We supply farm contractors who dress and spray fields too wet or steep for a tractor. They need a folding, battery-powered quadcopter that spreads granules from a hopper and is ready to spray liquids.

1. Volume: 20,000 a year.
2. Carry 60 kg of granules, in at least 60 litres of hopper.
3. Spread up to 150 kg a minute over a strip 7 m wide, flying 3 m up. The flow must be adjustable in flight.
4. Take off at 150 kg or less, fully loaded.
5. Run on 52 V, to suit our field chargers, and draw no more than 17.5 kW in loaded hover. Give at least 5 minutes of loaded hover on 80 % of a charge.
6. Have peak thrust of at least 1.3 times the full weight, and fly at 12 m/s fully loaded.
7. Fold by hand to 1.3 m by 1.2 m, and 1.0 m high, for a pickup bed.
8. Change battery and hopper in the field without tools.
9. Weigh what is left in the hopper during flight. The full hopper must stay held through a jolt of 2 g upward.
10. Take a fully loaded landing of 2 g, shared by all feet.
11. Have a spray outlet under each rotor, piped to connections for 8 mm hose. Our separate tank and pump kit joins there.
12. Carry front and rear radar, a stereo camera, a pilot's camera and two satellite antennas. The front radar needs a clear view all round.
13. Work in rain, fertilizer dust and hose washing, in air up to 40 °C.

Our plant moulds, casts, presses, machines, welds, paints and assembles, and has its own toolroom. Long-standing suppliers cover forgings, profiles, composites, rubber, springs, electronics, motors and surface treatment.

**Design reasoning**

## What 60 kg asks of the rotors

I budget 64 kg for the machine with battery and spreader, so 124 kg at take-off. Adding up the pieces points nearer to 72 kg, an estimate still to be weighed. I therefore check loads at 132 kg: 132 × 9.81 / 4 = 324 N per rotor.

Other cases that size pieces:

- Peak thrust: 470 N per rotor, set by the battery's 600 A peak.
- Landing: 132 × 9.81 × 2 / 4 = 647 N per foot.
- Hopper jolt: about 67 kg with spreader at 2 g upward, 1,320 N.

## Choices that fix the layout

| Choice | Taken | Rejected, and why |
|---|---|---|
| Rotor size | four of 1,422 mm | 1,100 mm: hover power grows as 1/diameter, from 17.5 to 22.6 kW |
| Folding | front arms back above the beams, rear arms forward below them | all in one level: hinges 571 mm apart can't hold arms of 740 and 805 mm side by side; folded down, a 740 mm arm from a hinge at 600 mm meets the ground |
| Metering | screw feeder | sliding gate: its flow changes with the granules, while a screw's follows its speed |
| Hopper seat | three load cells, with stops 2 mm clear | clamped to the frame: the clamps would carry part of the weight |

The side beams fall 15° toward the tail. This helps to put the front hinges 173 mm above the rear ones, so the folded arms pass each other.

## Rotor drive without a gearbox

A rotor needs about 22 N m at 1,690 rpm to lift 315 N. Four take 4 × 22 × 177 = 15.6 kW at the shafts, or 17.5 kW from the battery at 89 % efficiency. A flat outrunner rated 24 N m, with 40 N m peak, drives the blades directly. At 60 rpm/V it gives 0.159 N m/A, so hover takes 138 A of phase current. Two 6004 bearings carry the 20 mm shaft.

Each blade turns on a 10 mm shoulder bolt and folds. It is a solid aerofoil of carbon-filled nylon, moulded as a core and a skin so that neither is thick enough to leave voids.

## Arm, hinge and latch

The arm is a 50 × 2 mm carbon tube. At the socket's mouth, peak thrust gives 470 × 0.64 = 301 N m, and 301,000 / 3,480 = 86 MPa.

The hinge pin is 12 mm. If the two bushes alone took the moment, each would carry 470 × 0.805 / 0.045 = 8.4 kN, or 74 MPa of shear in the pin.

The front rotors lean 13° about their arms, so they push on the latches: 470 × sin 13° × 0.74 + 40 = 118 N m. The hook works about 33 mm from the hinge and takes 3.6 kN. Its 6 mm pin, in double shear, sees 63 MPa. A sprung plunger locks the latch and a sensor reports it.

## Getting thrust into the frame

Forged corners join beam, cross member and leg. A rear rotor pulls at 0.58 m from its corner's two dowels, which stand 58 mm apart: 470 × 0.58 / 0.058 = 4.7 kN each. That is 166 MPa of shear in a 6 mm dowel, with no help from screw friction.

The skids are 28 × 2 mm tube. A front foot stands at most 95 mm from its leg, so landing gives 647 × 95 / 992 = 62 MPa.

## Feeding and throwing granules

The 90 mm screw moves about 0.3 litres a turn, or 270 litres a minute at 900 rpm. At 0.8 kg a litre, 150 kg a minute needs it 69 % full.

The disc's vanes end at 120 mm radius. At that flow its 2.9 N m motor holds 2.9 / (2.5 × 0.12²) = 81 rad/s, so granules leave at 9.7 m/s or more. They fall 3 m in 0.78 s, which leaves room for air drag over a 7 m strip.

The spreader driver has fins 27 mm tall. With 21 mm it would reach an estimated 93 °C in air at 40 °C, against 90 allowed. The taller fins raise its surface from about 300 to 365 cm², or 1.2 times, for 40 + 53 / 1.2 = 84 °C.

## A hopper that weighs freely but mustn't lift out

Two cups sit over the front cells' buttons, and the tail rests on a platform. Two sprung pins at the front and two hooks at the tail stop it after 2 mm of lift. The load's centre lies about 211 mm behind the pins and 149 mm ahead of the hooks, so at 2 g each pin takes 1,320 × 149 / 360 / 2 = 273 N and each hook 387 N.

The hooks are 104 mm wide, and the keepers under the pins 60 mm high, to spread this pull over the hopper's wall. With 80 and 44 mm the wall would see an estimated 22 MPa, while HDPE's yield falls by about a quarter at 40 °C, from 25 to 19. If the stress falls in step with their size, it is 22 × 80 / 104 = 17 MPa at the hooks and 22 × 44 / 60 = 16 MPa at the keepers.

To remove the hopper, the user takes the battery out, unplugs the spreader and twists it off below, as its disc can't pass the rear cross member, then parks the pins, lifts the front, slides the hopper forward and raises it.

## Pieces, materials and processes

| Pieces | Material | Process | What it asks of the shape |
|---|---|---|---|
| Beams, cross members, hinge knuckles, motor mounts | aluminium 6061-T6 | extruded, sawn, drilled | one section throughout; solid bands for threads |
| Corners, tees, arm sockets, latches, blade hubs | aluminium 6061-T6 | drop forged, drilled; milled where fits need it | draft, stock on milled faces |
| Skids | aluminium 6061-T6 | bent soft, then aged | 62 mm bends |
| Motor bases, bells, controller cases | aluminium A380 | die cast, machined | draft, cored holes |
| Blades | PA6-CF30 | injection moulded in two shots | core and skin each thin enough to set without voids |
| Guards, stalks, feeder | PA6-GF30 | injection moulded | mostly 2.5 to 3.5 mm walls; screw made as four one-turn flights that leave the mould endwise |
| Nose and tail shells | ASA | injection moulded | split where the mould opens |
| Hopper | HDPE | rotationally moulded | 3 mm wall, rounded edges; fittings welded on |
| Feet, shaft slinger | EPDM | compression moulded | simple pull |

At 20,000 a year, dies and moulds are used enough to replace machining from solid.

Bought parts include the carbon tubes, motor windings and magnets, gear motors, battery, radars, cameras, load cells and sprung plungers.

## Leads and hoses past the hinges

Each arm gets two 16 mm² cores, carrying 84 A in hover, with a signal lead and a hose. They go round the hinge knuckle and through a notch in the socket, so folding bends them widely. They must not be tied at the hinge. The hoses end under the beams in capped tees for the tank kit. The heavy leads are bolted to the power board; unlike sealed plugs keep supplies apart.

## Building and servicing it

Each side is built whole, then joined by cross members and bars. Electronics and nose follow, then the finished arms and blades. The spreader twists onto the hopper, and both drop in from above. The disc goes on from below and the battery last. In service the screw draws out endwise.

## Check against the brief

| Target | Verdict |
|---|---|
| 60 kg, 60 litres | load cases sized for 60 kg; about 68 litres estimated, to be tested. At 0.8 kg a litre they hold only 54 kg: does the buyer need 60 kg of such light granules, and so 75 litres? |
| 150 kg/min over 7 m, adjustable | drives suffice on paper; flow and width to be tested |
| Take-off 150 kg | met: 124 kg budgeted, 132 kg at the heavier estimate |
| 52 V | met: 14 cells × 3.7 V = 51.8 V |
| 17.5 kW hover | 16.6 kW at 124 kg; missed at 132 kg, with 18.2 kW; the machine must lose at least 4 kg, for 18.2 × (128 / 132)^1.5 = 17.4 kW, and its hover power be measured; which pieces can give up that mass has still to be worked out |
| 5 minutes | 2,080 Wh × 0.8 × 60 / 18,200 W = 5.5 minutes; to be tested |
| Thrust 1.3 times weight | 1,880 / 1,295 = 1.45 on paper; to be tested |
| 12 m/s, full | to be tested, because of blade clearance |
| Folded size | met: about 1.15 × 1.03 × 0.90 m |
| Tool-free changes | battery met, as two hand sliders free it and its contacts part when it is lifted; hopper to be tested, as battery and spreader must come off first |
| Weighing | stops stand clear; accuracy to be tested |
| 2 g hopper jolt | missed as long as a pin can be left parked unnoticed; with both pins released, the hopper wall is estimated at 17 MPa against a yield of 19 at 40 °C, to be tested |
| 2 g landing | skids hold on paper, with 62 MPa against a yield of about 240 for 6061-T6; the rest of the path to be tested |
| Spray outlets | met: an atomizer under each of the four rotors, piped to two capped tees for 8 mm hose |
| Sensors | all carried; front radar stands highest in flight trim, its view to be tested |
| Rain, dust, 40 °C | rain, dust and hose washing to be tested; 40 °C not shown yet: the spreader driver is estimated at 84 °C against 90 allowed, so its temperature must be measured at full flow, and those of rotor motors, speed controllers and battery have still to be worked out |

My trade-offs:

- Front and rear blade tips pass about 77 mm apart at rest. With glass-filled nylon, flapping might leave only 15 mm at speed. The carbon-filled grade is about twice as stiff, so it wins back up to half of the 62 mm lost, for 77 - 62 / 2 = 46 mm; the gain is smaller where the blades' own centrifugal pull already holds them straight. Touching blades would bring the aircraft down, so the gap must be measured at full thrust with the machine tied down, before the first loaded flight.
- No sensor watches the hopper pins, so the user must release them before flight. Left parked, they let the full hopper lift, so each needs a sensor that keeps the rotors from starting. Where it can see the pin, between lock block, battery and hopper, and how its lead reaches the power board have still to be worked out.
- The feed screw and all rotors have right-hand threads, whichever way they spin, and rely on locking.

## Blades and hopper not yet safe to fly full

The model that follows has neither the sensors on the hopper pins nor the saving of 4 kg yet. Both hold up its release, and so do the measuring of the blades' gap and the test of the hopper's fittings. The hopper's size awaits the buyer's answer.

design.py (build123d, millimetres) builds the pieces and their assembly, and ends with product, the parts list, where each made piece names the folder of its shop programs. Its other words: bodies: what moves as one, the first standing still; joins: how the copies of a body hold; joints: a tree, each at 0 in the pose drawn; stops: copies that meet at the end of a range; springs: their two ends; cables: drawn only; order: each copy with the way it comes from, and how far; show: about six seconds of the product at work; bends: pressed aside as the other moves; limbs: a latch, tab or flap that bends as part of its piece; carries: the load of its use; yearly: how many are made in a year; spec: the ratings, loads, sizes and flows of such a product; drives: what moves each axis; tools: tool points with their payload; balances: it walks, flies, swims or balances; tolerances: datums, sizes and fits that matter, by piece. Part 1 of 5:

FILE: design.py
"""Folding farm quadcopter with granule hopper, screw feeder, throwing disc and four atomizers. The nose points to -x."""

import math
from collections import namedtuple
from functools import cache, partial
from itertools import combinations

from build123d import *


# A drilled hole. tap: length of its thread, d being the thread's size; ream: it is reamed to d; lead: chamfer at its mouth; fine: pitch of a fine thread.
Bore = namedtuple("Bore", "at along d depth tap ream lead fine", defaults=(0, False, 0, 0))
PITCH = {3: 0.5, 4: 0.7, 5: 0.8, 6: 1, 8: 1.25, 10: 1.5}
UP, DOWN, LEFT, RIGHT, FORE, AFT = (0, 0, 1), (0, 0, -1), (0, -1, 0), (0, 1, 0), (-1, 0, 0), (1, 0, 0)
SIDES = (-1, 1)
WALL = 2.5  # moulded shells
DRAIN_D = 4  # rain and wash water leave chin and tail tub at their lowest points
DRAFT, FORGE_DRAFT, TONGUE_T = 1, 3, 2.5
PIN_PRESS = 0.02  # a dowel's hole is reamed so much under its size
PIN_PLAY = 0.1  # and a hole that slips over one of a pair of dowels so much over it
PIN_POSITION = 0.06  # the zone in which the axis of a closely placed hole lies
SLIT = 0.25  # each half of a clamp stands back so far, so that its screws squeeze
Plunger = namedtuple("Plunger", "pin thread flats hexagon knob knob_h")  # the pin stands out, and draws back, by its diameter
PLUNGERS = {8: Plunger(4, 15, 10, 5, 18, 17), 10: Plunger(5, 17, 13, 6, 21, 20), 12: Plunger(8, 24, 14, 6, 21, 20)}  # index plungers M8 x 1, M10 x 1 and M12 x 1.5

# Centre frame
BEAM_Z, BEAM_SLOPE = 503, 15  # height at x = 0, and fall toward the tail
BEAM_IN, BEAM_OUT, BEAM_H = 175, 205, 70
BEAM_ENDS = (-262, 222)
BEAM_BAND, BEAM_WEB = 12, 2.5  # solid bands at top and bottom take the threads
CROSS_W, CROSS_H, CROSS_WALL = 70, 60, 3
CROSS_BOLTS = [(u, w) for u in (-25, 25) for w in (-18, 18)]
CROSS_WAY, CROSS_WAY_Y, WAY_D, GROMMET_PROUD = 25, 176, 17, 0.5  # the arm's leads leave between two bolts
SLEEVE_DOWEL_D, SLEEVE_DOWEL_L, SLEEVE_DOWEL_SEAT = 10, 14, 5.5  # round two of the bolts; they line up cross member, corner and knuckle
PLATE_T = 5
PLATE_OUT = BEAM_OUT + PLATE_T
FRONT_CORNER_SCREWS, REAR_CORNER_SCREWS = (-252,), (170, 212)  # along the beam
FRONT_DOWELS, REAR_DOWELS, DOWEL_D, DOWEL_L = [(-236, -1), (-178, 1)], [(191, -1), (191, 1)], 6, 16  # they carry the rotors' moment into the beam
CLIP_STATIONS, CLIP_DROP, CLIP_SPREAD = (-135, -60, 35), 9, 10
HOSE_D, CORE_D, SIGNAL_D, LOOM_D = 11, 7, 4, 14.5  # an arm's loom: two silicone cores of 16 mm2 and a signal lead

# Arms. sweep: from the y axis; fold: to alongside the body; roll: the motor's lean about the tube
Arm = namedtuple("Arm", "x z sweep length fold roll")
FRONT, REAR = Arm(-303, 600, 31, 740, 114, 13), Arm(268, 427, 39, 805, 123, -4)
HINGE_Y, HINGE_LEAN = 253, 10.5
TUBE_D, TUBE_WALL, TUBE_START, TUBE_SEAT = 50, 2, 50, 50.2
KNUCKLE_H, KNUCKLE_R, KNUCKLE_FOOT = 56, 17, 10
PIN_D, BUSH_D, BUSH_L = 12, 14, 12
FORK_GAP, FORK_H, FORK_R = 58.6, 80, 24
SOCKET_ROOT, SOCKET_BOX, SOCKET_END, SOCKET_W, SOCKET_WAY, SOCKET_BOLT = 40, 74, 165, 64, 44, 63
NOTCH_END, NOTCH_H, NOTCH_DEPTH, NOTCH_R = 49, 40, 22, 10  # a notch in the socket's inner flank lets hose and loom out of the folded arm
STOP_X, STOP_SCREWS = SOCKET_ROOT - 1, [(-22, -15), (-22, 15)]  # two set screws take up the latch's play
SENSOR_X, SENSOR_Y, SENSOR_T, SENSOR_GAP = 21, -29, 4, 0.8  # the sensor looks at the tip of the shut hook
HOOK_R, HOOK_TIP, HORN_TIP, THROAT_D = 37, SENSOR_Y - SENSOR_T - SENSOR_GAP, -41, 6  # hook and horn bear on an arc about the latch's pin
HORN = [(8, 10), (STOP_X, -17), (STOP_X, -31), (29, HORN_TIP), (13, HORN_TIP), (13, SENSOR_Y), (-6, -14)]  # stop and catch
HEEL_X, HEEL_Y, HEEL_STOCK = (42, 47), -SOCKET_W / 2, 1.5  # the shut latch stops with a milled heel on the socket's flank
LATCH = [(15, HOOK_TIP, 1.5), (29.6, HOOK_TIP, 1), (29, -42.5, 1.5), (39, -42.5, 4), *[(x, HEEL_Y + HEEL_STOCK, 1.5) for x in HEEL_X], (50, -34, 4), (71, -34, 4), (80, -42, 6),
         (135, -50.5, 2), (135, -56, 2), (84, -57, 30), (10.5, -57, 3)]
LATCH_PIVOT, LATCH_T, LATCH_LIFT, LATCH_PIN_D, LATCH_PIN_L, LUG_T = (64, -42), 22, 17, 6, 40, 10
LATCH_PLAY = 0.5  # on each side, since latch and lugs are left as forged
LOCK_AT, LOCK_D = (49, -49), 8  # the safety catch is an index plunger, whose pin enters the latch only when that is fully shut
LOCK_GAP, LOCK_SEAT, LOCK_SEAT_D = 0.7, 19.5, 16  # it is set so far off the latch, and a nut on a spot face locks it
SPRING_X, SPRING_Y, SPRING_L, SPRING_FREE, SPRING_D, SPRING_WIRE = 90, -31, 20, 25, 10, 1.1

# Motor pod; heights above the tube's axis
MOUNT_L, MOUNT_W, MOUNT_BOTTOM, MOUNT_TOP, MOUNT_DECK, MOUNT_BOLT = 80, 62, -41, 58, 8, -20
MOTOR_SCREWS = [(x, y) for x in (-20, 20) for y in (-41, 41)]
BASE_R, BASE_RIM, COLUMN_D, COLUMN_TOP, COLUMN_LIP = 74, 66.5, 50, 97.5, 36
SHAFT_D, BEARING_D, BEARING_W, BEARING_TOP = 20, 42, 12, 95  # two bearings 6004 with C3 clearance
BEARING_SEAT, STATOR_SEAT = BEARING_D - 0.02, COLUMN_D - 0.04  # the stator is bonded, so that it doesn't squeeze the bearing pressed in under it
SHAFT_END, SHAFT_HEAD, SHAFT_HEAD_T, SHAFT_RELIEF, SPACER_D, SPACER_BORE = 32, 26, 2.5, 19.4, 26, 20.3
STATOR_D, STATOR_Z, STATOR_H, TEETH, POLES = 136, 72, 22, 36, 42
RING_D, BELL_D, BELL_Z, FAN_D, FAN_Z = 147, 152, 68, 190, 99
BELL_HUB_TOP, BELL_TOP, FAN_VANES = 109, 112, 24
BELL_RIB_W, BELL_RIB_H, BELL_FILLET = 8, 5, 2  # ribs lead the blades' flapping moment from the screw bosses into the bell's hub
HUB_SCREWS = [(x, y) for x in (-17, 17) for y in (-18, 18)]
HUB_Z, HUB_T, HUB_SEAT, HUB_STOCK, ROOT_T, WASHER_T, CLAMP_T = BELL_TOP + WALL, 14, 25, 1, 12, 1, 7.5
PILOT_D, PILOT_PLAY, PILOT_TOP, CAST_STOCK = 16, 0.03, HUB_Z + 7, 0.5  # the shaft's end centres lid and hub, which lie on machined faces
BLADE_BOLT_D, BLADE_BOLT_L, BLADE_BOLT_SEAT, BLADE_BUSH_D, BLADE_BUSH_L = 10, 25, 3, 16, 10  # the bolt's shoulder bears in hub and clamp
CUSHION_T, CUSHION_GAP = 2, 1.5  # the upper washer is squeezed, and its friction keeps a stowed blade in place
ROOT_Z = HUB_Z + HUB_T + WASHER_T + ROOT_T / 2
CLAMP_Z = ROOT_Z + ROOT_T / 2 + CUSHION_GAP
ROTOR_D, BLADE_PIVOT, ROOT_R = 1422, 48, 21
BLADE_L, ROOT_GATE = ROTOR_D / 2 - BLADE_PIVOT, 0.6 - ROOT_R  # the gate is trimmed to a small flat
# station, leading edge, trailing edge, rise, pitch angle, camber, thickness, thickness at the edges: a solid aerofoil that runs into a shank as thick as the eye
BLADE = [(11, 15, -15, 0, 0, 0, 11, 9), (45, 20, -22, 0, 3, 0.5, 11.2, 6), (90, 30, -44, 3, 13, 3.5, 10.6, 2), (150, 38, -66, 7.5, 18, 5.5, 10, 1.1), (230, 37, -64, 12, 16, 5.5, 9.2, 1.1),
         (340, 32, -54, 19, 13.5, 4.8, 8, 1.1), (450, 26, -44, 25, 11.5, 4, 6.5, 1.1), (560, 19, -35, 32, 9.5, 3, 4.8, 1.1), (BLADE_L, 8, -28, 38, 8, 2, 3.2, 1.1)]
AEROFOIL = [(0, 0.15), (0.08, 0.74), (0.25, 1), (0.5, 0.8), (0.75, 0.4), (1, 0)]  # share of the chord, share of the thickness
# The solid blade is moulded in two shots of the same nylon, a core and the skin over it, so that neither is thick enough to leave voids
CORE_SHARE, CORE_EYE_R, CORE_BOSS_R, CORE_KEY_D, PIP_D, PIP_GAP = 0.3, 17.5, 11.5, 4, 2, 0.6
CORE_GATE, CORE_GATE_W, CORE_GATE_H, GATE_STUB = 0.4 - CORE_EYE_R, 4.5, 1.9, 0.1  # trimming leaves a stub, which the skin flows round
CORE_END, CORE_NOSE, CORE_REACH = 540, 3, (0.86, 0.55)  # it starts so far behind the leading edge, and reaches these shares of the chord at its root and end
# height, inboard, outboard, half width
GUARD = [(70, -79, 79, 79), (50, -79, 85, 80), (30, -78, 97, 81), (5, -76, 103, 80), (-20, -68, 97, 72), (-40, -51, 81, 56), (-53, -31, 64, 38)]
GUARD_TOP, GUARD_SCREWS, BUMPER_Y = 66, [(-16, 35), (16, 35)], 103

# Speed controller; z runs out from the tube's axis
ESC_X, ESC_L, ESC_W, ESC_FLOOR, ESC_TOP, ESC_FIN = -180, 166, 92, 30, 58, 8
GASKET_SHEET, GASKET_T = 1.5, 1.2  # free, and squeezed
FIN_PITCH, FINS = 6, 23
ESC_SCREWS, STRAP_SCREWS = ([(x, y) for x in (-reach, reach) for y in (-35, 35)] for reach in (71, 50))
ESC_POSTS, ESC_BEVEL = [(x, y) for x in (-34, 2, 50) for y in (-18, 18)], 7  # the board's screw bosses stand among the fins
ESC_BOARD, ESC_NOTCH, ESC_BOARD_Z, ESC_BOARD_T = (154, 82), (65, 29.5), 50, 2
ESC_LAMPS = [(-71, y) for y in (-20, 0, 20)]
BOARD_T, PAD_X, PAD_SIZE, PAD_SHEET, PAD_T = 1.6, 22, (31, 76), 1, 0.8  # the gap pad, free and squeezed, lies behind the transistors
PLUG_EYES = [(68, 11 * k, 6) for k in (2, 1, 0, -1, -2)]  # plated holes for the plug's poles U, plus, V, minus, W: x, y, diameter

# Atomizer
POST_X, POST_D, POST_NECK, POST_SHOULDER, POST_COLLAR, POST_END, POST_STUD = 10, 30, 14, -84, -108, -111, 15
POST_GROOVES, POST_GROOVE_D, POST_RELIEF = (-62, -70, -78), 25, 7.8
STALK = [(-82, -7, 27, 17), (-110, -22, 27, 21), (-140, -48, 20, 27), (-170, -67, 8, 30), (-200, -66, -3, 30), (-236, -63.5, -6.5, 28.5)]
STALK_END, STALK_MOTOR_SCREW, STALK_WAY = -234.2, -215, -129
STALK_CHEEK, STALK_CHEEK_T = [(4, -112), (-16, -205), (-40, -205), (-49, -162), (-8, -112)], 1.2  # a raised panel on each side
HEAD_X, HEAD_Z, HEAD_R, SPRAY_Z, FEED_Z = -35, -238, 38, -271, -246.5
HEAD_SCREWS = [(0, -17), (0, 17)]
FEED_D, FEED_START, FEED_RUN, FEED_R, FEED_ANGLE, FEED_TAIL = 8, 9, 26, 16, 55, 16
VALVE_X, VALVE_Z, VALVE_L, VALVE_EYE = 47, -147, 50, 5
STALK_SCREWS = [(POST_X - 12, -96), (POST_X + 12, -96), (VALVE_EYE, VALVE_Z), (-38, -170)]

# Landing gear; the loop lies in a plane that leans in by SKID_SPLAY
SKID_D, SKID_WALL, SKID_R, SKID_Y, SKID_Z, SKID_SPLAY = 28, 2, 62, 263, 17, 7.5
SKID = [(-335, 532), (-441, 0), (-300, 0), (-220, 66), (224, 66), (304, 0), (431, 0), (431, 124), (283, 347)]  # bends as tight as the alloy bears
LEG_SEAT, LEG_BOLT, LEG_BOSS = 45, 22, 40
FOOT_X, FOOT_L, FOOT_SCREW = (-346, 351), 32, 21
BAR_D, BAR_WALL, BAR_DROPS, BAR_GAP = 20, 1.5, (220, 167), 19  # drops: down the front and the rear leg
TEE_L, TEE_REACH, TEE_SCREW, TEE_PAD = 48, 48, 36, 14
LAMP_DROP, LAMP_AHEAD, LAMP_TILT, LAMP_EYE = 146, 45, 25, (30, 22)
REAR_RADAR_D, REAR_RADAR_L, REAR_RADAR_DROP, HANGER_T = 112, 150, 74, 6
HANGER_SCREWS, RADAR_CAP_PCD, RADAR_GLAND = [(-18, -32), (18, -32)], 88, (0, -91, 42)

# Nose: corners of its facets, as x, half width, z
SEAM_X, CREASE_Z, BEAK_Z = -320, 643, 615
NOSE = [(-507, 44, BEAK_Z), (-484, 117, CREASE_Z), (-461, 186, CREASE_Z), (-385, 226, CREASE_Z), (-290, 226, CREASE_Z),
        (-479, 78, 668), (-440, 90, 704), (-392, 184, 690), (-290, 195, 690), (-290, 150, 712), (-400, 105, 712),
        (-484, 65, 552), (-440, 184, 573), (-372, 208, 566), (-290, 208, 566), (-405, 165, 540), (-430, 75, 497), (-345, 80, 497), (-290, 90, 530)]
BROW = [(-480, 84, 646), (-478, 82, 708), (-462, 70, 718), (-372, 70, 718), (-350, 100, 700), (-350, 104, 646), (-450, 104, 646), (-450, 100, 704)]
NOSE_BACK = [(-330, 227.5, 598), (-330, 226.5, CREASE_Z), (-330, 195, 690), (-330, 150, 712), (-295, 150, 711), (-290, 192, 688), (-235, 170, 672), (-234, 210, 655), (-232, 214, 598)]
BACK_Z, SHELF_Z, SOCKET_H = 608, 646, 18
RADAR_X, RADAR_D, RADAR_Z, RADAR_TOP, RADAR_PCD = -420, 104, 724, 872, 70
ANTENNA, ANTENNA_TOP = (-358, 180, 728), 758
AERIAL, AERIAL_TIP = (-394, 158, 531), 476
CAMERA_Z, CAMERA_SCREW = 694, 50
HOOD_SCREW, BACK_SCREW, CHIN_SCREW, SOCKET_SCREW, CHEEK_SCREW = (-332, 120), (-283, 140), (-321, 60), (-283, 46), (-421, 180)
CHIN_DRAIN = (-360, 60, NOSE[17][2])
LINK_AT, LINK_SIZE, LINK_SCREW = (-408, 0, 510.5), (40, 58, 14), 35  # the radio link, on the chin's floor

# Power board, on a tray that seals its back; all leads are bolted or plugged to its front. x runs to the left, y up
POWER_BOARD, POWER_T, POWER_RISE, TRAY_DEPTH = (280, 112), 2.4, 10, 15
POWER_SCREWS, TRAY_SCREWS = [(x, y) for x in (-132, -60, 60, 132) for y in (-48, 48)], [(x, w - POWER_RISE) for x in (-110, 0, 110) for w in (-20, 20)]
TRAY_HOLE = 4.5  # ISO 273 medium for M4
SOCKET_ROW, SOCKET_TOP = 44, 11
UPPER_SOCKETS = {"battery": 0, "link": -72, "front radar": 72, "camera": 83, "front arm": 105, "front latch": 116}
LOWER_SOCKETS = {"payload": 0, "rear arm": 72, "rear latch": 83, "load cell": 94, "tail": 105, "lamp": 116}
TERMINAL_D, TERMINAL_H, TERMINAL_EYE, CABLE_LUG_T, CABLE_LUG_L, CABLE_LUG_D = 14, 10, 8.2, 2, 24, 7.5
# Terminals for the heavy leads, plus before minus: x, y, and the way that the lug points
FRONT_TERMINALS = {side: [(-side * 126, 11 * pole - POWER_RISE, 90 + side * (90 + 10 * pole)) for pole in (1, -1)] for side in SIDES}
REAR_TERMINALS = {side: [(-side * x, -SOCKET_ROW, -90 - side * 35) for x in (46, 24)] for side in SIDES}
BUS_Y, BUS_W, BUS_T, BUS_SPREAD, BUS_END, BUS_POST, BUS_POST_D = 26, 32, 2.5, 8, 9, (-332, 659), 16  # a copper bar joins each post of the battery's socket to two terminals
BATTERY_TERMINALS = [[(side * BUS_Y + k * BUS_SPREAD, SOCKET_ROW) for k in SIDES] for side in SIDES]
MODULES, MODULE_BOARD, MODULE_COVER, MODULE_SCREW, MODULE_GAP = (-78, 0, 78), (62, 52), (72, 62, 22), 25, 8
PLUG_PINS, PLUG_AT, RTK_JACKS = 20, (0, -20), [(-26, 12), (26, 12)]  # between the power board and each module, 2 mm pitch
VENT_AT, VENT_D, MEMBRANE_D, MEMBRANE_T = (27, 14, MODULE_COVER[2]), 3, 10, 0.3  # the barometer feels the outside air through a membrane

# Tail covers, about the rear cross member
TAIL = [(-42, 172, 0), (92, 172, 0), (124, 130, 0), (-39, 166, 36), (62, 160, 36), (100, 115, 26), (-39, 166, -36), (0, 150, -72), (70, 150, -78), (106, 125, -56)]
TAIL_SCREW, TAIL_DRAIN = (25, 120), (5, 135, -75)

# Battery and its guides
BATTERY_X, BATTERY_T, BATTERY_W, BATTERY_Z, BATTERY_TOP = -190, 128, 324, 414, 690
RIB_W, RAIL_PLAY = 15.4, 0.3  # the pack's ribs run in the rails' grooves
BOLT_D, BOLT_Z, BOLT_TRAVEL, BOLT_SLIDER = 10, 664, 5, 101  # two sliders beside its handle draw sprung bolts out of the rails
RAIL_W, RAIL_T, RAIL_FLOOR, RAIL_Z = 70, 11.5, 3, (455, 676)
GUIDE_X, GUIDE_TOP, GUIDE_T, GUIDE_STEP = (-229, -150), 680, 3.5, 666
GUIDE_SCREWS, GUIDE_WELLS, GUIDE_WELL_X = [(-215, 1), (-215, -1), (-165, -1)], (622, 658), 18
FRONT_REST, REAR_REST, REST_R, REST_W = (-167, 625, 286.5), (96, 395, 289.5), 33, 26  # x, z, and the y of the fork's tips
CATCH_IN, CATCH_SPAN, FRONT_CATCH_H, REAR_CATCH_H = 7, REST_R + 0.3, 4.3, 10.1  # rubber buffers that a folded arm snaps behind

# Hopper: outlines from the side (x, z), from above (x, half width) and from the front (half width, z)
HOPPER_WALL, HOPPER_R = 3, 14
BIN_SIDE = [(-120, 560), (-120, 756), (-95, 788), (296, 788), (334, 762), (374, 655), (346, 535), (290, 494.1), (182, 474.1)]
BIN_PLAN = [(-130, 176), (-85, 215), (280, 215), (390, 150)]
BIN_FRONT = [(240, 440), (240, 660), (172, 800)]
BIN_CHINE = [(120, 10), (240, 102), (240, 420)]  # square to the beams
FUNNEL_SIDE = [(-119, 620), (-119, 278), (-1, 278), (262, 512), (262, 620)]
FUNNEL_FRONT, FUNNEL_RISE, FUNNEL_FLARE = [(33, 250), (146, 372), (163, 470), (163, 640)], 8, 55
NECK_X, NECK = -70, [(97.5, 292), (97.5, 294), (101, 304)]
# Bayonet: the lugs of a ring that is welded to the neck pass notches in the two ribs of the feeder's collar
RING_Z, RING_LUGS, RING_LUG_W, RING_LUG_H, RING_LUG_R, RING_PLAY, TWIST = 268, 4, 16, 4, 102.5, 0.4, 15
MOUTH, MOUTH_R, MOUTH_Z, COLLAR_Z, LID_Z, LID_T = (-80, 262, 150), 30, 803, 788.5, 806, 3
COLLAR_SCREWS, COLLAR_SCREW_Z, COLLAR_OUT = (1, 91, 181), 797.5, 5.8
LID_HINGE, LID_BARREL, LID_PIN_L, CATCH_X, CATCH_BARB = (-93, 90), 14, 22, 271.5, 2.6
LID_SWING = 166.2  # until it lies on the front radar
NICHE_X, NICHE_Y, CELL_POCKETS = -18, 164, (-66, -42, -18)
CELL_X, CELL_Y, CELL_Z, CELL_H, CELL_SCREW, CELL_SEAT_W, CELL_WAY_X = -69, 189, 578, 32, 25, 36, -28
CUP_D, CUP_H, BUTTON_D = 38, 12, 30  # each of the hopper's ledges lies on a load cell's button, inside a cup that locates it
PLATFORM_W, PLATFORM_L, PLATFORM_T, PLATFORM_SCREW = 44, 240, 6, 18  # spreads the tail load cell's force over the hopper's floor
LIFT_GAP = 2  # the hopper lifts so far before its four stops bear, so that the load cells weigh freely
HOLD_X, HOLD_Y, HOLD_Z, HOLD_THREAD, HOLD_PITCH = -121, 184, 582, 12, 1.5  # an index plunger on each beam holds the front down
HOLD_L, HOLD_W, HOLD_TOP, HOLD_SCREW = 35.5, 18, 10, 11.5  # its block, between battery guide and load cell
KEEPER_X, KEEPER_H, KEEPER_T, KEEPER_LEG, KEEPER_LEG_T = (-8, 32), 60, 4, 24, 3  # the pin stands over a keeper that is welded round the funnel's corner
TOE_Y, TOE_W, TOE_H, TOE_GRIP, TOE_THROAT = 88, 104, 13, 12, 3  # the toes of two hooks reach under the platform and hold the tail down
TOE_WALL, TOE_RIB, TOE_POCKETS = 3.5, 2.5, 8
UNHOOK_X, UNHOOK_TILT, UNHOOK_SLIDE = 259, 2.3, 13  # the hopper comes out by lifting its cups off the buttons and sliding forward
PAD_STATION, GRIPS, PANEL = 165, (-25, 55, 135), (90, 330, 480, 700)

# Spreader
AUGER_Z, AUGER_D, AUGER_CORE, AUGER_HEX, AUGER_PITCH, AUGER_TURNS = 188, 90, 30.5, 22, 56, 4  # 0.3 litres a turn
AUGER_NOSE, AUGER_START, AUGER_DISC_T = 13, -4, 3
AUGER_TAIL = AUGER_START - AUGER_TURNS * AUGER_PITCH
BARREL_R, FEEDER_WALL, FEEDER_FRONT, BARREL_RIBS = 51.5, 3.5, -165, (-151, -142)
CHUTE_X, CHUTE_R, CHUTE_Z = 133, 64, (125, 262)
FEEDER_LUGS = [(-130, 131), (-45, 131), (45, 131), (203, 140), (203, 205), (52, 245), (43, 281), (-183, 281), (-172, 260)]
FEEDER_SEAMS = [[(-150, 140), (-138, 124), (60, 124), (60, 140)], [(190, 133), (209, 133), (209, 212), (190, 228)],
                [(0, 230), (91, 230), (91, 250), (50, 290), (25, 290)], [(-165, 290), (-190, 290), (-190, 270), (-178, 250), (-150, 250)]]  # flanges along the parting
CAP_W, CAP_H, CAP_BOLT, FLANGE_T, GEAR_PCD, GEAR_SHAFT, GEAR_SHAFT_L = 106, 25, 43, 4, 48, 12, 37
PADDLE_AT, PADDLE_T, PADDLE_HOLES = (-78, -106, 236), 1.5, (44, 52)
PADDLE = [(39, -7), (50, -16), (62, -16), (72, -5), (72, 5), (62, 16), (50, 16), (39, 7)]
PADDLE_SCREWS = [(-21, 15), (21, 15), (0, -20)]
DRIVER_SCREWS, DRIVER_Y = [(-108, 172), (-28, 172)], -62
KNOB_Z, KNOB_THREAD = 281.5, 10
KNOB = (NECK_X, -NECK[0][0] - RING_PLAY - PLUNGERS[KNOB_THREAD].thread, KNOB_Z)
DISC_D, DISC_Z, DISC_EYE, DISC_TOP, DISC_STUDS = 350, 68, 136, 122, 18
THROWER_D, THROWER_Z, THROWER_T, THROWER_VANES, THROWER_PCD = 244, 64, 3, 6, 34
DISC_HUB_D, DISC_HUB_FLANGE, DISC_HUB_H, SLEEVE_D, COUPLING_L, CROSS_PIN_D, CROSS_PIN_AT = 44, 8, 26, 22, 44, 4, 16
SPIDER_Z, SPIDER_H, SPIDER_FLOOR, SPIDER_SEAT, SLEEVE_BORE = 128, 11, 3, 27.92, GEAR_SHAFT + 0.03
SLINGER_D, SLINGER_H, SLINGER_SKIRT, SLINGER_GRIP = 42, 16, 2.5, 0.4  # a rubber cone on the shaft throws the granules clear of the bearing


# ---------------------------------------------------------------- sketches and features

def level(z):
    return Plane.XY.offset(z)


def flank(y):
    """Sketches on it are in x and z; depth runs toward -y."""
    return Plane.XZ.offset(-y)


def across(x):
    return Plane.YZ.offset(x)


def spot(place, *point):
    return (place * Pos(*point)).position


def heading(place, way):
    return spot(place, *way) - place.position


def seat(at, along):
    """The place of a screw whose shank runs along that way."""
    return Plane(at, z_dir=-Vector(along)).location


def circle_of(d, count, start=0):
    return [(p.position.X, p.position.Y) for p in PolarLocations(d / 2, count, start).local_locations]


def both_sides(half):
    return [*half, *((-p[0], *p[1:]) for p in reversed(half))]


def outline(points, r=0):
    """A polygon; a third number is that corner's own radius."""
    clockwise = sum(a[0] * b[1] - a[1] * b[0] for a, b in zip(points, [*points[1:], points[0]])) < 0
    with BuildSketch() as shape:
        Polygon(*[p[:2] for p in (points[::-1] if clockwise else points)], align=None)
        for p in points:
            if radius := p[2] if len(p) > 2 else r:
                fillet(shape.vertices().sort_by_distance((*p[:2], 0))[0], radius)
    return shape.sketch


def oblong(u0, u1, v0, v1, r=0):
    return outline([(u0, v0), (u1, v0), (u1, v1), (u0, v1)], r)


def centred(w, h, r=0):
    return oblong(-w / 2, w / 2, -h / 2, h / 2, r)


def inset(sketch, by):
    with BuildSketch() as shape:
        add(sketch)
        offset(amount=-by, kind=Kind.INTERSECTION)
    return shape.sketch


def prism(sketch, plane, depth, draft=0, both=False):
    """The sketch extruded from the plane, narrowing by its draft."""
    with BuildPart() as solid:
        extrude(sketch, abs(depth), taper=draft)
        if both or depth < 0:
            mirror(about=Plane.XY, mode=Mode.ADD if both else Mode.REPLACE)
    return plane * solid.part


def pad(*how, **words):
    add(prism(*how, **words))


def pocket(*how, **words):
    cut(prism(*how, **words))


def cut(*solids):
    add(list(solids), mode=Mode.SUBTRACT)


def keep(solid):
    add(solid, mode=Mode.INTERSECT)


def turned(profile, at=(0, 0, 0), along=UP):
    """A profile of radii and heights, revolved."""
    with BuildPart() as solid:
        revolve(Plane.XZ * outline(profile), Axis.Z)
    return Plane(at, z_dir=along) * solid.part


def peg(at, along, d, length, draft=0):
    """A round boss or pin that narrows by its draft."""
    return turned([(0, 0), (d / 2, 0), (d / 2 - length * math.tan(math.radians(draft)), length), (0, length)], at, along)


def tongue(x0, x1, z, high, play=0):
    """A flat lug that lies in a recess on the parting of two shells, under one of their screws."""
    return prism(oblong(x0 - play, x1 + play, z - high / 2 - play, z + high / 2 + play), flank(TONGUE_T), TONGUE_T + SLIT)


def around(solid, count, start=0):
    return [Rot(0, 0, start + k * 360 / count) * solid for k in range(count)]


def drill(bores):
    tools = []
    for bore in bores:
        r = (bore.d - (bore.fine or PITCH[bore.d]) if bore.tap else bore.d) / 2
        mouth = [(bore.d / 2, 0), (bore.d / 2, bore.tap), (r, bore.tap)] if bore.tap else [(r + bore.lead, 0), (r, bore.lead)] if bore.lead else [(r, 0)]
        tools.append(turned([(0, 0), *mouth, (r, bore.depth), (0, bore.depth + 0.6 * r)], bore.at, bore.along))
    cut(*tools)


def faceted(corners, wall=0, face=0):
    """The body whose flat facets span the corners on both sides of y = 0; with wall, the room inside it; with face, that of its upper (1) or lower (-1) shell."""
    points = [Vector(x, side * y, z) for x, y, z in corners for side in SIDES]
    facets = {}
    for a, b, c in combinations(points, 3):
        normal = (b - a).cross(c - a)
        if normal.length > 1:
            for out in (normal.normalized(), -normal.normalized()):
                if out.Z * face >= 0 and all(out.dot(p - a) < 1e-6 for p in points):
                    facets[tuple(round(v, 5) for v in out)] = Plane(a - out * wall, z_dir=out)
    with BuildPart() as solid:
        Box(2400, 2400, 2400)
        for facet in facets.values():
            split(bisect_by=facet, keep=Keep.BOTTOM)
    return solid.part


def evened(rows, count):
    """Rows at even steps, on curves that pass through the given ones without overshooting them."""
    rates = [[(v - u) / (b[0] - a[0]) for u, v in zip(a, b)] for a, b in zip(rows, rows[1:])]
    slopes = [rates[0], *([2 * u * v / (u + v) if u * v > 0 else 0 for u, v in zip(a, b)] for a, b in zip(rates, rates[1:])), rates[-1]]
    steps = []
    for k in range(count + 1):
        at = rows[0][0] + (rows[-1][0] - rows[0][0]) * k / count
        i = max(j for j in range(len(rates)) if (at - rows[j][0]) * (rows[-1][0] - rows[0][0]) >= 0)
        span = rows[i + 1][0] - rows[i][0]
        t = (at - rows[i][0]) / span
        steps.append([a + (b - a) * t * t * (3 - 2 * t) + span * t * (1 - t) * (m * (1 - t) - n * t) for a, b, m, n in zip(rows[i], rows[i + 1], slopes[i], slopes[i + 1])])
    return steps


def half_body(rows, wall=0):
    """The -y half of a smooth body through oval rows; with wall, its room, which reaches past the parting."""
    sections, rows = [], evened(rows, 10)
    for k, (z, x0, x1, half) in enumerate(rows):
        a, b = rows[max(k - 1, 0)], rows[min(k + 1, len(rows) - 1)]
        d0, d1, dy = (wall * math.hypot(1, (b[i] - a[i]) / (b[0] - a[0])) for i in (1, 2, 3))
        past = 0.2 * wall
        with BuildSketch(level(z)) as section:
            with BuildLine():
                arc = EllipticalCenterArc(((x0 + d0 + x1 - d1) / 2, past), (x1 - d1 - x0 - d0) / 2 + 0.01, half - dy + past, start_angle=180, arc_size=180)
                Line(arc @ 1, arc @ 0)
            make_face()
        sections.append(section.sketch)
    with BuildPart() as solid:
        loft(sections)
    return solid.part


def mirrored(piece):
    with BuildPart() as twin:
        add(piece)
        mirror(about=Plane.XZ, mode=Mode.REPLACE)
    return twin.part


def drilled(blank, bores):
    with BuildPart() as piece:
        add(blank)
        drill(bores)
    return piece.part


# ---------------------------------------------------------------- places

BEAM = Pos(0, 0, BEAM_Z) * Rot(0, BEAM_SLOPE, 0)
BEAM_Y, BAND = (BEAM_IN + BEAM_OUT) / 2, (BEAM_H - BEAM_BAND) / 2


def cross_place(arm):
    return Pos(arm.x, 0, arm.z) * Rot(0, -HINGE_LEAN, 0)


def side_view(place, u, w):
    p = spot(place, u, 0, w)
    return p.X, p.Z


def beam_z(x, above=0):
    """The height at x of a line that runs along the beam, so far above its middle."""
    slope = math.radians(BEAM_SLOPE)
    return BEAM_Z - x * math.tan(slope) + above / math.cos(slope)


def cross_z(x, face):
    """The height at x of the front cross member's top (1) or bottom (-1)."""
    lean = math.radians(HINGE_LEAN)
    return FRONT.z + (x - FRONT.x) * math.tan(lean) + face * CROSS_H / 2 / math.cos(lean)


def skid_place(side):
    return Pos(0, side * SKID_Y, SKID_Z) * Rot(side * SKID_SPLAY, 0, 0)


def on_leg(arm, drop):
    """In the loop's plane, so far down a leg from its end; z runs up the leg."""
    (x0, z0), (x1, z1) = SKID[:2] if arm is FRONT else SKID[:-3:-1]
    return Pos(x0, 0, z0) * Rot(0, math.degrees(math.atan2(x0 - x1, z0 - z1)), 0) * Pos(0, 0, -drop)


def bar_end(arm, side):
    return (skid_place(side) * on_leg(arm, BAR_DROPS[arm is REAR])).position


# One corner of the aircraft. hand: the way its arm folds about the hinge pin; spin: the way its rotor turns.
Corner = namedtuple("Corner", "name arm side hand spin pin root knuckle pod esc rotor")


def corner(name, arm, side, blade_angle):
    hand = -side if arm is FRONT else side
    pin = cross_place(arm) * Pos(0, side * HINGE_Y, 0) * Rot(0, 0, side * 90 - hand * arm.sweep)
    root = pin * Rot(90 - 90 * hand, 0, 0)
    pod = pin * Pos(arm.length, 0, 0) * Rot(-hand * arm.roll, 0, 0)
    return Corner(name, arm, side, hand, -hand, pin, root, root * Rot(0, 0, arm.sweep), pod, pod * Pos(ESC_X, 0, 0) * Rot(-90 * hand, 0, 0), pod * Rot(0, 0, blade_angle))


BLADE_ANGLES = (8, 16, 89, -58)  # from each arm's line
CORNERS = [corner(*c, angle) for c, angle in zip([("front left", FRONT, -1), ("front right", FRONT, 1), ("rear left", REAR, -1), ("rear right", REAR, 1)], BLADE_ANGLES)]
POWER = cross_place(FRONT) * Plane((-CROSS_W / 2 - TRAY_DEPTH, 0, POWER_RISE), x_dir=LEFT, z_dir=FORE).location
CABLE_LUGS = {c.name: [Pos(x, y, POWER_T + TERMINAL_H) * Rot(0, 0, way) for x, y, way in (FRONT_TERMINALS if c.arm is FRONT else REAR_TERMINALS)[c.side]] for c in CORNERS}
TERMINALS = [at[:2] for poles in (*BATTERY_TERMINALS, *FRONT_TERMINALS.values(), *REAR_TERMINALS.values()) for at in poles]
AUGER_END = Plane((FEEDER_FRONT, 0, AUGER_Z), x_dir=UP, z_dir=FORE).location
CHUTE_TOP = Pos(CHUTE_X, 0, CHUTE_Z[1])
PADDLE_PLACE = Plane(PADDLE_AT, x_dir=AFT, z_dir=LEFT).location


# ---------------------------------------------------------------- centre frame

CORNER_SCREWS = [side_view(BEAM, s, band * BAND) for s in FRONT_CORNER_SCREWS + REAR_CORNER_SCREWS for band in SIDES]
DOWEL_SPOTS = [side_view(BEAM, s, band * BAND) for s, band in FRONT_DOWELS + REAR_DOWELS]
GUIDE_SPOTS = [(x, beam_z(x, band * BAND)) for x, band in GUIDE_SCREWS]
REST_SPOTS = [(REAR_REST[0], beam_z(REAR_REST[0], band * BAND)) for band in SIDES]
RAIL_SPOTS = [(BATTERY_X, beam_z(BATTERY_X, band * BAND)) for band in SIDES]


def beam_section():
    with BuildSketch() as section:
        add(centred(BEAM_OUT - BEAM_IN, BEAM_H, 1.5))
        add(centred(BEAM_OUT - BEAM_IN - 2 * BEAM_WEB, BEAM_H - 2 * BEAM_BAND, 4), mode=Mode.SUBTRACT)
    return section.sketch


def beam_bores(side):
    back, half = BEAM.inverse(), (BEAM_OUT - BEAM_IN) / 2
    bores = [Bore(spot(back, x, side * half, z), (0, -side, 0), 5, 17, 14) for x, z in CORNER_SCREWS + GUIDE_SPOTS + REST_SPOTS]
    bores += [Bore(spot(back, x, side * half, z), (0, -side, 0), DOWEL_D - PIN_PRESS, DOWEL_L - PLATE_T + 3, ream=True) for x, z in DOWEL_SPOTS]
    bores += [Bore(spot(back, x, -side * half, z), (0, side, 0), 5, 17, 14) for x, z in RAIL_SPOTS]
    bores += [Bore(spot(back, x, side * (CELL_Y - BEAM_Y), beam_z(x, BEAM_H / 2) + 1), heading(back, DOWN), 5, 20, 17) for x in (CELL_X - CELL_SCREW, CELL_X + CELL_SCREW)]
    bores += [Bore(spot(back, x, side * (HOLD_Y - BEAM_Y), beam_z(x, BEAM_H / 2) + 1), heading(back, DOWN), 4, 20, 17) for x in (HOLD_X - HOLD_SCREW, HOLD_X + HOLD_SCREW)]
    bores.append(Bore(spot(back, CELL_WAY_X, 0, beam_z(CELL_WAY_X, BEAM_H / 2) + 2), heading(back, DOWN), 7, 17))
    return bores + [Bore((s, 0, -BEAM_H / 2), UP, 4, 17, 14) for s in CLIP_STATIONS]


def beam(side):
    with BuildPart() as piece:
        pad(beam_section(), across(BEAM_ENDS[0]), BEAM_ENDS[1] - BEAM_ENDS[0])
        drill(beam_bores(side))
    return piece.part


def make_left_beam():
    return beam(-1)


def make_right_beam():
    return beam(1)


def cross_section():
    """A box whose four solid corners take the hinge bolts"""
    u, w = CROSS_W / 2 - CROSS_WALL, CROSS_H / 2 - CROSS_WALL
    with BuildSketch() as section:
        add(centred(CROSS_W, CROSS_H, 2))
        add(outline(both_sides([(17, -w), (17, -10), (u, -10), (u, 10), (17, 10), (17, w)]), 3), mode=Mode.SUBTRACT)
    return section.sketch


def dowelled(arm):
    """The two bolts on the side to which the arm folds."""
    return [(u, w) for u, w in CROSS_BOLTS if u * arm.x < 0]

def cross_bores(arm):
    bores = [Bore((u, side * BEAM_OUT, w), (0, -side, 0), 8, 32, 28) for side in SIDES for u, w in CROSS_BOLTS]
    bores += [Bore((u, side * BEAM_OUT, w), (0, -side, 0), SLEEVE_DOWEL_D + PIN_PLAY, SLEEVE_DOWEL_SEAT, ream=True, lead=0.5) for side in SIDES for u, w in dowelled(arm)]
    if arm is REAR:
        bores += [Bore((side * CELL_SCREW, 0, CROSS_H / 2), DOWN, 5, 15, 12) for side in SIDES]
        return bores + [Bore((TAIL_SCREW[0], side * TAIL_SCREW[1], face * CROSS_H / 2), (0, 0, -face), 4, 14, 11) for side in SIDES for face in SIDES]
    back = cross_place(FRONT).inverse()
    for (x, y), face in ((HOOD_SCREW, 1), (BACK_SCREW, 1), (SOCKET_SCREW, 1), (CHIN_SCREW, -1)):
        bores += [Bore(spot(back, x, side * y, cross_z(x, face) + face), heading(back, (0, 0, -face)), 4, 15, 12) for side in SIDES]
    bores += [Bore((-CROSS_W / 2, x, y + POWER_RISE), AFT, 4, 13, 10) for x, y in TRAY_SCREWS]
    return bores + [Bore((-CROSS_W / 2, side * CROSS_WAY_Y, 0), AFT, WAY_D, 7) for side in SIDES]


def cross_member(arm):
    with BuildPart() as piece:
        pad(cross_section(), flank(BEAM_OUT), 2 * BEAM_OUT)
        drill(cross_bores(arm))
    return piece.part


def make_front_cross_member():
    return cross_member(FRONT)


def make_rear_cross_member():
    return cross_member(REAR)


@cache
def corner_forging(arm):
    """The left plate that ties beam, cross member and leg together."""
    cross, leg, top = cross_place(arm), skid_place(-1) * on_leg(arm, 0), BEAM_H / 2
    half = LEG_BOSS / 2 + 1
    if arm is FRONT:
        edge = [(cross, -37, -32), (cross, -37, 32), (cross, 37, 32), (cross, 37, -3), (BEAM, -262, top), (BEAM, -165, top), (BEAM, -145, -top), (BEAM, -275, -top), (leg, 15, -40), (leg, -15, -40)]
        gusset = [(leg, 0, -38), (leg, 26, -34), (leg, 52, 20), (leg, 0, 10)]
    else:
        edge = [(cross, 37, -32), (cross, 37, 32), (BEAM, 224, top), (BEAM, 158, top), (BEAM, 158, -top), (leg, -15, -42), (leg, 15, -42)]
        gusset = [(leg, 0, -40), (leg, 0, 14), (leg, -62, 66), (leg, -19, -32)]
    with BuildPart() as boss:
        pad(outline([side_view(leg, u, w) for u, w in ((-half, -LEG_SEAT), (half, -LEG_SEAT), (half, 15), (-half, 15))], 4), flank(-BEAM_OUT), 42, FORGE_DRAFT, both=True)
        keep(leg * prism(outline(both_sides([(13, -20, 6), (24, -13), (24, 20)])), level(-70), 110))
    with BuildPart() as piece:
        pad(outline([side_view(*p) for p in edge], 3), flank(-BEAM_OUT), PLATE_T, FORGE_DRAFT)
        pad(outline([side_view(*p) for p in gusset], 4), flank(-BEAM_OUT), 10, 14)
        add(boss.part)
    return piece.part


def corner_bores(arm):
    cross, leg = cross_place(arm), skid_place(-1) * on_leg(arm, 0)
    screws = CORNER_SCREWS[:2] + GUIDE_SPOTS if arm is FRONT else CORNER_SCREWS[2:]
    bores = [Bore((x, -PLATE_OUT, z), RIGHT, 5.5, PLATE_T + 1) for x, z in screws]
    bores += [Bore((x, -PLATE_OUT, z), RIGHT, DOWEL_D + PIN_PLAY, PLATE_T + 2, ream=True) for x, z in DOWEL_SPOTS if x * arm.x > 0]
    bores += [Bore(spot(cross, u, -PLATE_OUT, w), RIGHT, 8.5, PLATE_T + 1) for u, w in CROSS_BOLTS if (u, w) not in dowelled(arm)]
    bores += [Bore(spot(cross, u, -PLATE_OUT, w), RIGHT, SLEEVE_DOWEL_D - PIN_PRESS, PLATE_T + 2, ream=True, lead=0.4) for u, w in dowelled(arm)]
    bores += [Bore(spot(cross, CROSS_WAY, -PLATE_OUT, 0), RIGHT, WAY_D, PLATE_T + 1)] * (arm is FRONT)
    bores.append(Bore(spot(leg, 0, 0, -LEG_SEAT - 5), heading(leg, UP), SKID_D + 0.2, LEG_SEAT + 5))
    return bores + [Bore(spot(leg, 0, -LEG_BOSS / 2, -LEG_BOLT), heading(leg, RIGHT), 6.2, LEG_BOSS + 1)]


@cache
def make_front_left_corner():
    return drilled(corner_forging(FRONT), corner_bores(FRONT))


def make_front_right_corner():
    return mirrored(make_front_left_corner())


@cache
def make_rear_left_corner():
    return drilled(corner_forging(REAR), corner_bores(REAR))


def make_rear_right_corner():
    return mirrored(make_rear_left_corner())


def rail_section():
    half, groove = RAIL_W / 2, RIB_W / 2 + RAIL_PLAY
    return outline(both_sides([(half, 0), (half, RAIL_T), (groove, RAIL_T), (groove, RAIL_FLOOR, 0.5)]), 1)


RAIL_BORES = [Bore((0, RAIL_FLOOR, z), LEFT, 5.5, RAIL_FLOOR + 1) for _, z in RAIL_SPOTS]
RAIL_BORES += [Bore((0, RAIL_FLOOR, BOLT_Z), LEFT, BOLT_D + 0.5, RAIL_FLOOR + 1)]
RAIL_BORES += [Bore((side * GUIDE_WELL_X, 0, z), RIGHT, 4, RAIL_T + 4, RAIL_T + 2) for side in SIDES for z in GUIDE_WELLS]


def make_battery_rail():
    with BuildPart() as piece:
        pad(rail_section(), level(RAIL_Z[0]), RAIL_Z[1] - RAIL_Z[0])
        drill(RAIL_BORES)
    return piece.part


def fork_outline(wall):
    return centred(REST_W - 2 * wall, 2 * (REST_R + 12 - wall), 5 - wall)


def arm_rest(at, foot, wall=0):
    """The fork on the left side in which a folded arm lies; with wall, its core."""
    x, z, tip = at
    r, middle = REST_R + wall, 16 - tip
    with BuildPart() as fork:
        pad(fork_outline(wall), Plane((x, -foot, z), x_dir=AFT, z_dir=LEFT), tip - foot - wall, DRAFT)
        pocket(outline([(middle + r, z - r + 0.5, r - 2), (middle + r, z + r - 0.5, r - 2), (middle - 30, z + r + 0.7), (middle - 30, z - r - 0.7)]), across(x - REST_W), 2 * REST_W)
    return fork.part


def catch_seats(at):
    x, z, tip = at
    return [seat((x, CATCH_IN - tip, z + face * CATCH_SPAN), (0, 0, face)) for face in SIDES]


def catch_bores(at):
    return [Bore(spot(place, 0, 0, -12), heading(place, UP), 4, 13) for place in catch_seats(at)]


REST_FORK = (0, *REAR_REST[1:])


@cache
def guide_moulding():
    (x0, x1), face = GUIDE_X, PLATE_OUT + GUIDE_T
    tower = outline([(x0, beam_z(x0, BEAM_H / 2 + 0.5)), (x1, beam_z(x1, BEAM_H / 2 + 0.5) - 0.1), (x1, GUIDE_TOP), (x0, GUIDE_TOP)], 5)
    wells = [(BATTERY_X - GUIDE_WELL_X, -BEAM_IN, z) for z in GUIDE_WELLS]
    with BuildPart() as piece:
        pad(tower, flank(-PLATE_OUT), BEAM_IN - PLATE_OUT, 0.6)
        pocket(inset(tower, 2.8), flank(-BEAM_IN), PLATE_OUT - BEAM_IN, 0.6)
        pad(outline([(x0, beam_z(x0, -BEAM_H / 2 - 2)), (x1, beam_z(x1, -BEAM_H / 2 - 2)), (x1, GUIDE_TOP), (x0, GUIDE_TOP)], 5), flank(-PLATE_OUT), GUIDE_T, DRAFT)
        pocket(oblong(x0 - 1, FRONT_REST[0] - REST_W / 2 - 3, GUIDE_STEP, GUIDE_TOP + 1), flank(-face), -1, 10)
        add(arm_rest(FRONT_REST, face))
        cut(arm_rest(FRONT_REST, PLATE_OUT, WALL))
        pocket(fork_outline(WALL), Plane((FRONT_REST[0], -PLATE_OUT, FRONT_REST[1]), x_dir=AFT, z_dir=RIGHT), PLATE_OUT - BEAM_IN, -DRAFT)
        add([peg(at, LEFT, 13, PLATE_OUT - BEAM_IN, -DRAFT) for at in wells])
        cut(*[peg((x, y - 3, z), LEFT, 8.5, 40, -DRAFT) for x, y, z in wells], *[peg(at, LEFT, 4.5, 3) for at in wells])
        cut(*[peg((x, -face, z), RIGHT, 5.6, GUIDE_T, DRAFT) for x, z in GUIDE_SPOTS])
    return piece.part


def make_left_battery_guide():
    return drilled(guide_moulding(), catch_bores(FRONT_REST))


def make_right_battery_guide():
    return mirrored(make_left_battery_guide())


def rest_moulding():
    z, top = REAR_REST[1], REST_SPOTS[1][1] + 7
    with BuildPart() as piece:
        for side in SIDES:
            pad(outline([(side * 9, z + 43), (side * 12.4, z + 43), (side * 29, top - 16), (side * 25.6, top - 16)]), flank(-BEAM_OUT - GUIDE_T), 40, 0.6)  # struts
        split(bisect_by=Plane((0, -BEAM_OUT - 6, top - 12), z_dir=(0, -3, 2)), keep=Keep.BOTTOM)
        pad(outline(both_sides([(15, z - 47), (15, z + 42), (32, top - 22), (32, top - 10), (8, top)]), 4), flank(-BEAM_OUT), GUIDE_T, DRAFT)
        add(arm_rest(REST_FORK, BEAM_OUT + GUIDE_T))
        cut(arm_rest(REST_FORK, BEAM_OUT, WALL), *[peg((0, -BEAM_OUT, h), LEFT, 5.6, GUIDE_T, DRAFT) for _, h in REST_SPOTS])
    return piece.part


def make_rear_arm_rest():
    return drilled(rest_moulding(), catch_bores(REST_FORK))


def cell_seat_section():
    ends = [(u, beam_z(CELL_X + u, BEAM_H / 2) - CELL_Z) for u in (-34, 34)]
    with BuildSketch() as section:
        add(outline([*ends, (34, 0), (-34, 0)], 1.5))
        add(outline([(-16, -4), (-16, -12), (17, -21), (17, -4)], 2), mode=Mode.SUBTRACT)
    return section.sketch


CELL_SEAT_BORES = [Bore((side * CELL_SCREW, 0, 0), DOWN, 5.5, 30) for side in SIDES]


def make_load_cell_seat():
    with BuildPart() as piece:
        pad(cell_seat_section(), flank(CELL_SEAT_W / 2), CELL_SEAT_W)
        drill(CELL_SEAT_BORES)
    return piece.part


def lock_block_section():
    ends = [(u, beam_z(HOLD_X + u, BEAM_H / 2) - HOLD_Z) for u in (-HOLD_L / 2, HOLD_L / 2)]
    return outline([*ends, (HOLD_L / 2, HOLD_TOP), (-HOLD_L / 2, HOLD_TOP)], 1.5)


LOCK_BLOCK_BORES = [Bore((side * HOLD_SCREW, 0, HOLD_TOP), DOWN, 4.5, 26) for side in SIDES]
LOCK_BLOCK_BORES += [Bore((0, -HOLD_W / 2, 0), RIGHT, HOLD_THREAD, HOLD_W + 7, HOLD_W + 4, fine=HOLD_PITCH)]


def make_hopper_lock_block():
    with BuildPart() as piece:
        pad(lock_block_section(), flank(HOLD_W / 2), HOLD_W)
        drill(LOCK_BLOCK_BORES)
    return piece.part


def platform_section():
    return oblong(-PLATFORM_W / 2, PLATFORM_W / 2, CELL_H - PLATFORM_T, CELL_H, 1.5)


PLATFORM_BORES = [Bore((0, side * PLATFORM_SCREW, CELL_H), DOWN, 5.5, PLATFORM_T + 1, lead=3) for side in SIDES]


def make_cell_platform():
    with BuildPart() as piece:
        pad(platform_section(), flank(PLATFORM_L / 2), PLATFORM_L)
        drill(PLATFORM_BORES)
    return piece.part


# ---------------------------------------------------------------- landing gear

SKID_BORES = [Bore(spot(on_leg(arm, LEG_BOLT), 0, -SKID_D / 2, 0), RIGHT, 6.2, SKID_D + 1) for arm in (FRONT, REAR)]


def make_skid():
    with BuildPart() as piece:
        with BuildLine(Plane.XZ) as path:
            FilletPolyline(*SKID, radius=SKID_R)
        with BuildSketch(Plane(on_leg(FRONT, 0))):
            Circle(SKID_D / 2)
            Circle(SKID_D / 2 - SKID_WALL, mode=Mode.SUBTRACT)
        sweep(path=path.wire())
        drill(SKID_BORES)
    return piece.part


def make_foot():
    """A slit rubber collar with a sole, drawn shut by a screw through its lugs."""
    with BuildPart() as piece:
        with BuildSketch(across(-FOOT_L / 2)):
            Circle(SKID_Z - 0.2)
            add(oblong(-10, 10, -SKID_Z, -8, 1.5))
        extrude(amount=FOOT_L)
        pad(oblong(-6, 6, 12, FOOT_SCREW + 6, 2), across(-9), 18)
        cut(peg((-FOOT_L, 0, 0), AFT, SKID_D, 2 * FOOT_L), peg((0, -6, FOOT_SCREW), RIGHT, 4.2, 12))
        pocket(oblong(-0.75, 0.75, 0, 40), across(-FOOT_L), 2 * FOOT_L)
    return piece.part


def bar_half(arm):
    return round(bar_end(arm, 1).Y - BAR_GAP)


def bar_bores(arm):
    return [Bore((-BAR_D / 2, side * (bar_end(arm, 1).Y - TEE_SCREW), 0), AFT, 4.2, BAR_D + 1) for side in SIDES]


def cross_bar(arm):
    with BuildPart() as piece:
        with BuildSketch(Plane.XZ):
            Circle(BAR_D / 2)
            Circle(BAR_D / 2 - BAR_WALL, mode=Mode.SUBTRACT)
        extrude(amount=bar_half(arm), both=True)
        drill(bar_bores(arm))
    return piece.part


def make_front_bar():
    return cross_bar(FRONT)


def make_rear_bar():
    return cross_bar(REAR)


def tee_place(arm, side):
    """y runs along the cross bar toward the middle, and the leg lies in the plane of y and z."""
    inward = Vector(0, -side, 0)
    normal = inward.cross(heading(skid_place(side) * on_leg(arm, 0), UP)).normalized()
    return Plane(bar_end(arm, side), x_dir=normal, z_dir=normal.cross(inward)).location


def tee_leg(arm):
    return heading(tee_place(arm, -1).inverse() * skid_place(-1) * on_leg(arm, 0), UP)


def tee_forging(arm):
    half = TEE_L / 2
    with BuildPart() as piece:
        add(turned([(0, -half - 4), (16.5, -half), (18, -half + 8), (18, half - 8), (16.5, half), (0, half + 4)], along=tee_leg(arm)))
        add(turned([(0, 0), (17, 0), (15.5, 24), (13, 30), (13, TEE_REACH), (0, TEE_REACH + 3)], along=RIGHT))
        add([peg((0, TEE_SCREW, 0), way, 13, TEE_PAD, 5) for way in (FORE, AFT)])  # screw pads
    return piece.part


def tee_bores(arm):
    leg = tee_leg(arm)
    return [Bore(leg * (TEE_L / 2 + 5), -leg, SKID_D + 0.2, TEE_L + 12, lead=5.2), Bore((0, TEE_REACH + 4, 0), LEFT, BAR_D + 0.2, TEE_REACH - 5, lead=4.2),
            Bore((-TEE_PAD, TEE_SCREW, 0), AFT, 4.2, 2 * TEE_PAD + 1)]


def make_front_tee():
    return drilled(tee_forging(FRONT), tee_bores(FRONT))


def make_rear_tee():
    return drilled(tee_forging(REAR), tee_bores(REAR))


LAMP_SEAT = Pos(-LAMP_AHEAD, 0, -16) * Rot(0, -LAMP_TILT, 0)
LAMP_SCREWS = [(23, -12), (23, 12), (-21, -6), side_view(LAMP_SEAT, *LAMP_EYE)]


def lamp_tongue(play=0):
    return tongue(7, LAMP_EYE[0] + 5, LAMP_EYE[1], 16, play)


def leg_opening():
    return peg((0, 0, -45), UP, SKID_D, 90)


def lamp_clamp(screwed):
    edge = outline([(31, -22), (31, 22), (12, 34), (-50, 34), (-20, -34), (12, -34)], 5)
    spots = [(x, 0, z) for x, z in LAMP_SCREWS]
    with BuildPart() as piece:
        pad(edge, flank(0), 18, 4)
        pocket(inset(edge, WALL), flank(0), 18 - WALL, 4)
        if screwed:
            add([peg(at, LEFT, 11.5, 16, -DRAFT) for at in spots])
            cut(*[peg((x, -3, z), LEFT, 7.4, 16, -DRAFT) for x, _, z in spots], *[peg(at, LEFT, 3.8, 3) for at in spots])
        else:
            add([peg(at, LEFT, 7.5, 16, -DRAFT) for at in spots])
            cut(*[peg(at, LEFT, 2.8, 15, 0.5) for at in spots])
        cut(leg_opening())
        split(bisect_by=flank(-SLIT))
    return piece.part


def make_lamp_clamp():
    return lamp_clamp(True)


def make_lamp_clamp_back():
    with BuildPart() as piece:
        add(mirrored(lamp_clamp(False)))
        cut(LAMP_SEAT * lamp_tongue(0.1))
    return piece.part


def hanger_forging():
    with BuildPart() as piece:
        pad(outline(both_sides([(27, -38), (27, -26), (14, 4)]), 3), flank(0), HANGER_T, FORGE_DRAFT)
        add(peg((0, 0, 0), LEFT, 34, 16, FORGE_DRAFT))
    return piece.part


HANGER_BORES = [Bore((0, -16, 0), RIGHT, BAR_D + 0.2, 17), Bore((0, -9, 17), DOWN, 5, 12, 10), *[Bore((x, -HANGER_T, z), RIGHT, 4.5, HANGER_T + 1) for x, z in HANGER_SCREWS]]


def make_radar_hanger():
    return drilled(hanger_forging(), HANGER_BORES)


# ---------------------------------------------------------------- arm hinge

KNUCKLE_BACK = PLATE_OUT - HINGE_Y
KNUCKLE_FACE = KNUCKLE_BACK + KNUCKLE_FOOT


def horn():
    with BuildSketch() as hook_room:
        add(oblong(0, STOP_X, HORN_TIP - 1, SENSOR_Y))
        with Locations(LATCH_PIVOT):
            Circle(HOOK_R, mode=Mode.SUBTRACT)
    with BuildSketch() as shape:
        add(outline(HORN))
        add(hook_room.sketch, mode=Mode.SUBTRACT)
        fillet(shape.vertices().sort_by_distance((LATCH_PIVOT[0] - HOOK_R, SENSOR_Y, 0))[0], 1.5)
        fillet([shape.vertices().sort_by_distance((*p, 0))[0] for p in HORN[1:4]], 1)
    return shape.sketch


def knuckle_section(arm):
    half = CROSS_W / 2
    with BuildSketch() as section:
        add(outline([(KNUCKLE_BACK, -half, 1), (KNUCKLE_FACE, -half, 1), (KNUCKLE_FACE, -14, 3), (0, -14), (0, 14), (KNUCKLE_FACE, 14, 3), (KNUCKLE_FACE, half, 1), (KNUCKLE_BACK, half, 1)]))
        Circle(KNUCKLE_R)
        add(horn(), rotation=-arm.sweep)
    return section.sketch


def knuckle_bores(arm):
    bores = [Bore((0, 0, KNUCKLE_H / 2), DOWN, BUSH_D, KNUCKLE_H + 2, ream=True, lead=0.5), Bore((0, 0, -KNUCKLE_H / 2), UP, BUSH_D - 1, 2, lead=1)]
    bores += [Bore((KNUCKLE_BACK, u, w), AFT, 8.5, KNUCKLE_FOOT + 1) for u, w in CROSS_BOLTS]
    bores += [Bore((KNUCKLE_BACK, u, w), AFT, SLEEVE_DOWEL_D + PIN_PLAY, SLEEVE_DOWEL_SEAT, ream=True, lead=0.5) for u, w in CROSS_BOLTS if u > 0]
    bores += [Bore((32, u, w), FORE, 14, 48) for u, w in CROSS_BOLTS if u < 0]  # two bolts go in through the horn
    swept = Rot(0, 0, -arm.sweep)
    bores += [Bore(spot(swept, STOP_X, y, z), heading(swept, FORE), 6, 20, 10) for y, z in STOP_SCREWS]
    return bores + [Bore((KNUCKLE_BACK, CROSS_WAY, 0), AFT, WAY_D, KNUCKLE_FOOT + 1)] * (arm is FRONT)


def knuckle(arm):
    with BuildPart() as piece:
        pad(knuckle_section(arm), level(-KNUCKLE_H / 2), KNUCKLE_H)
        drill(knuckle_bores(arm))
    return piece.part
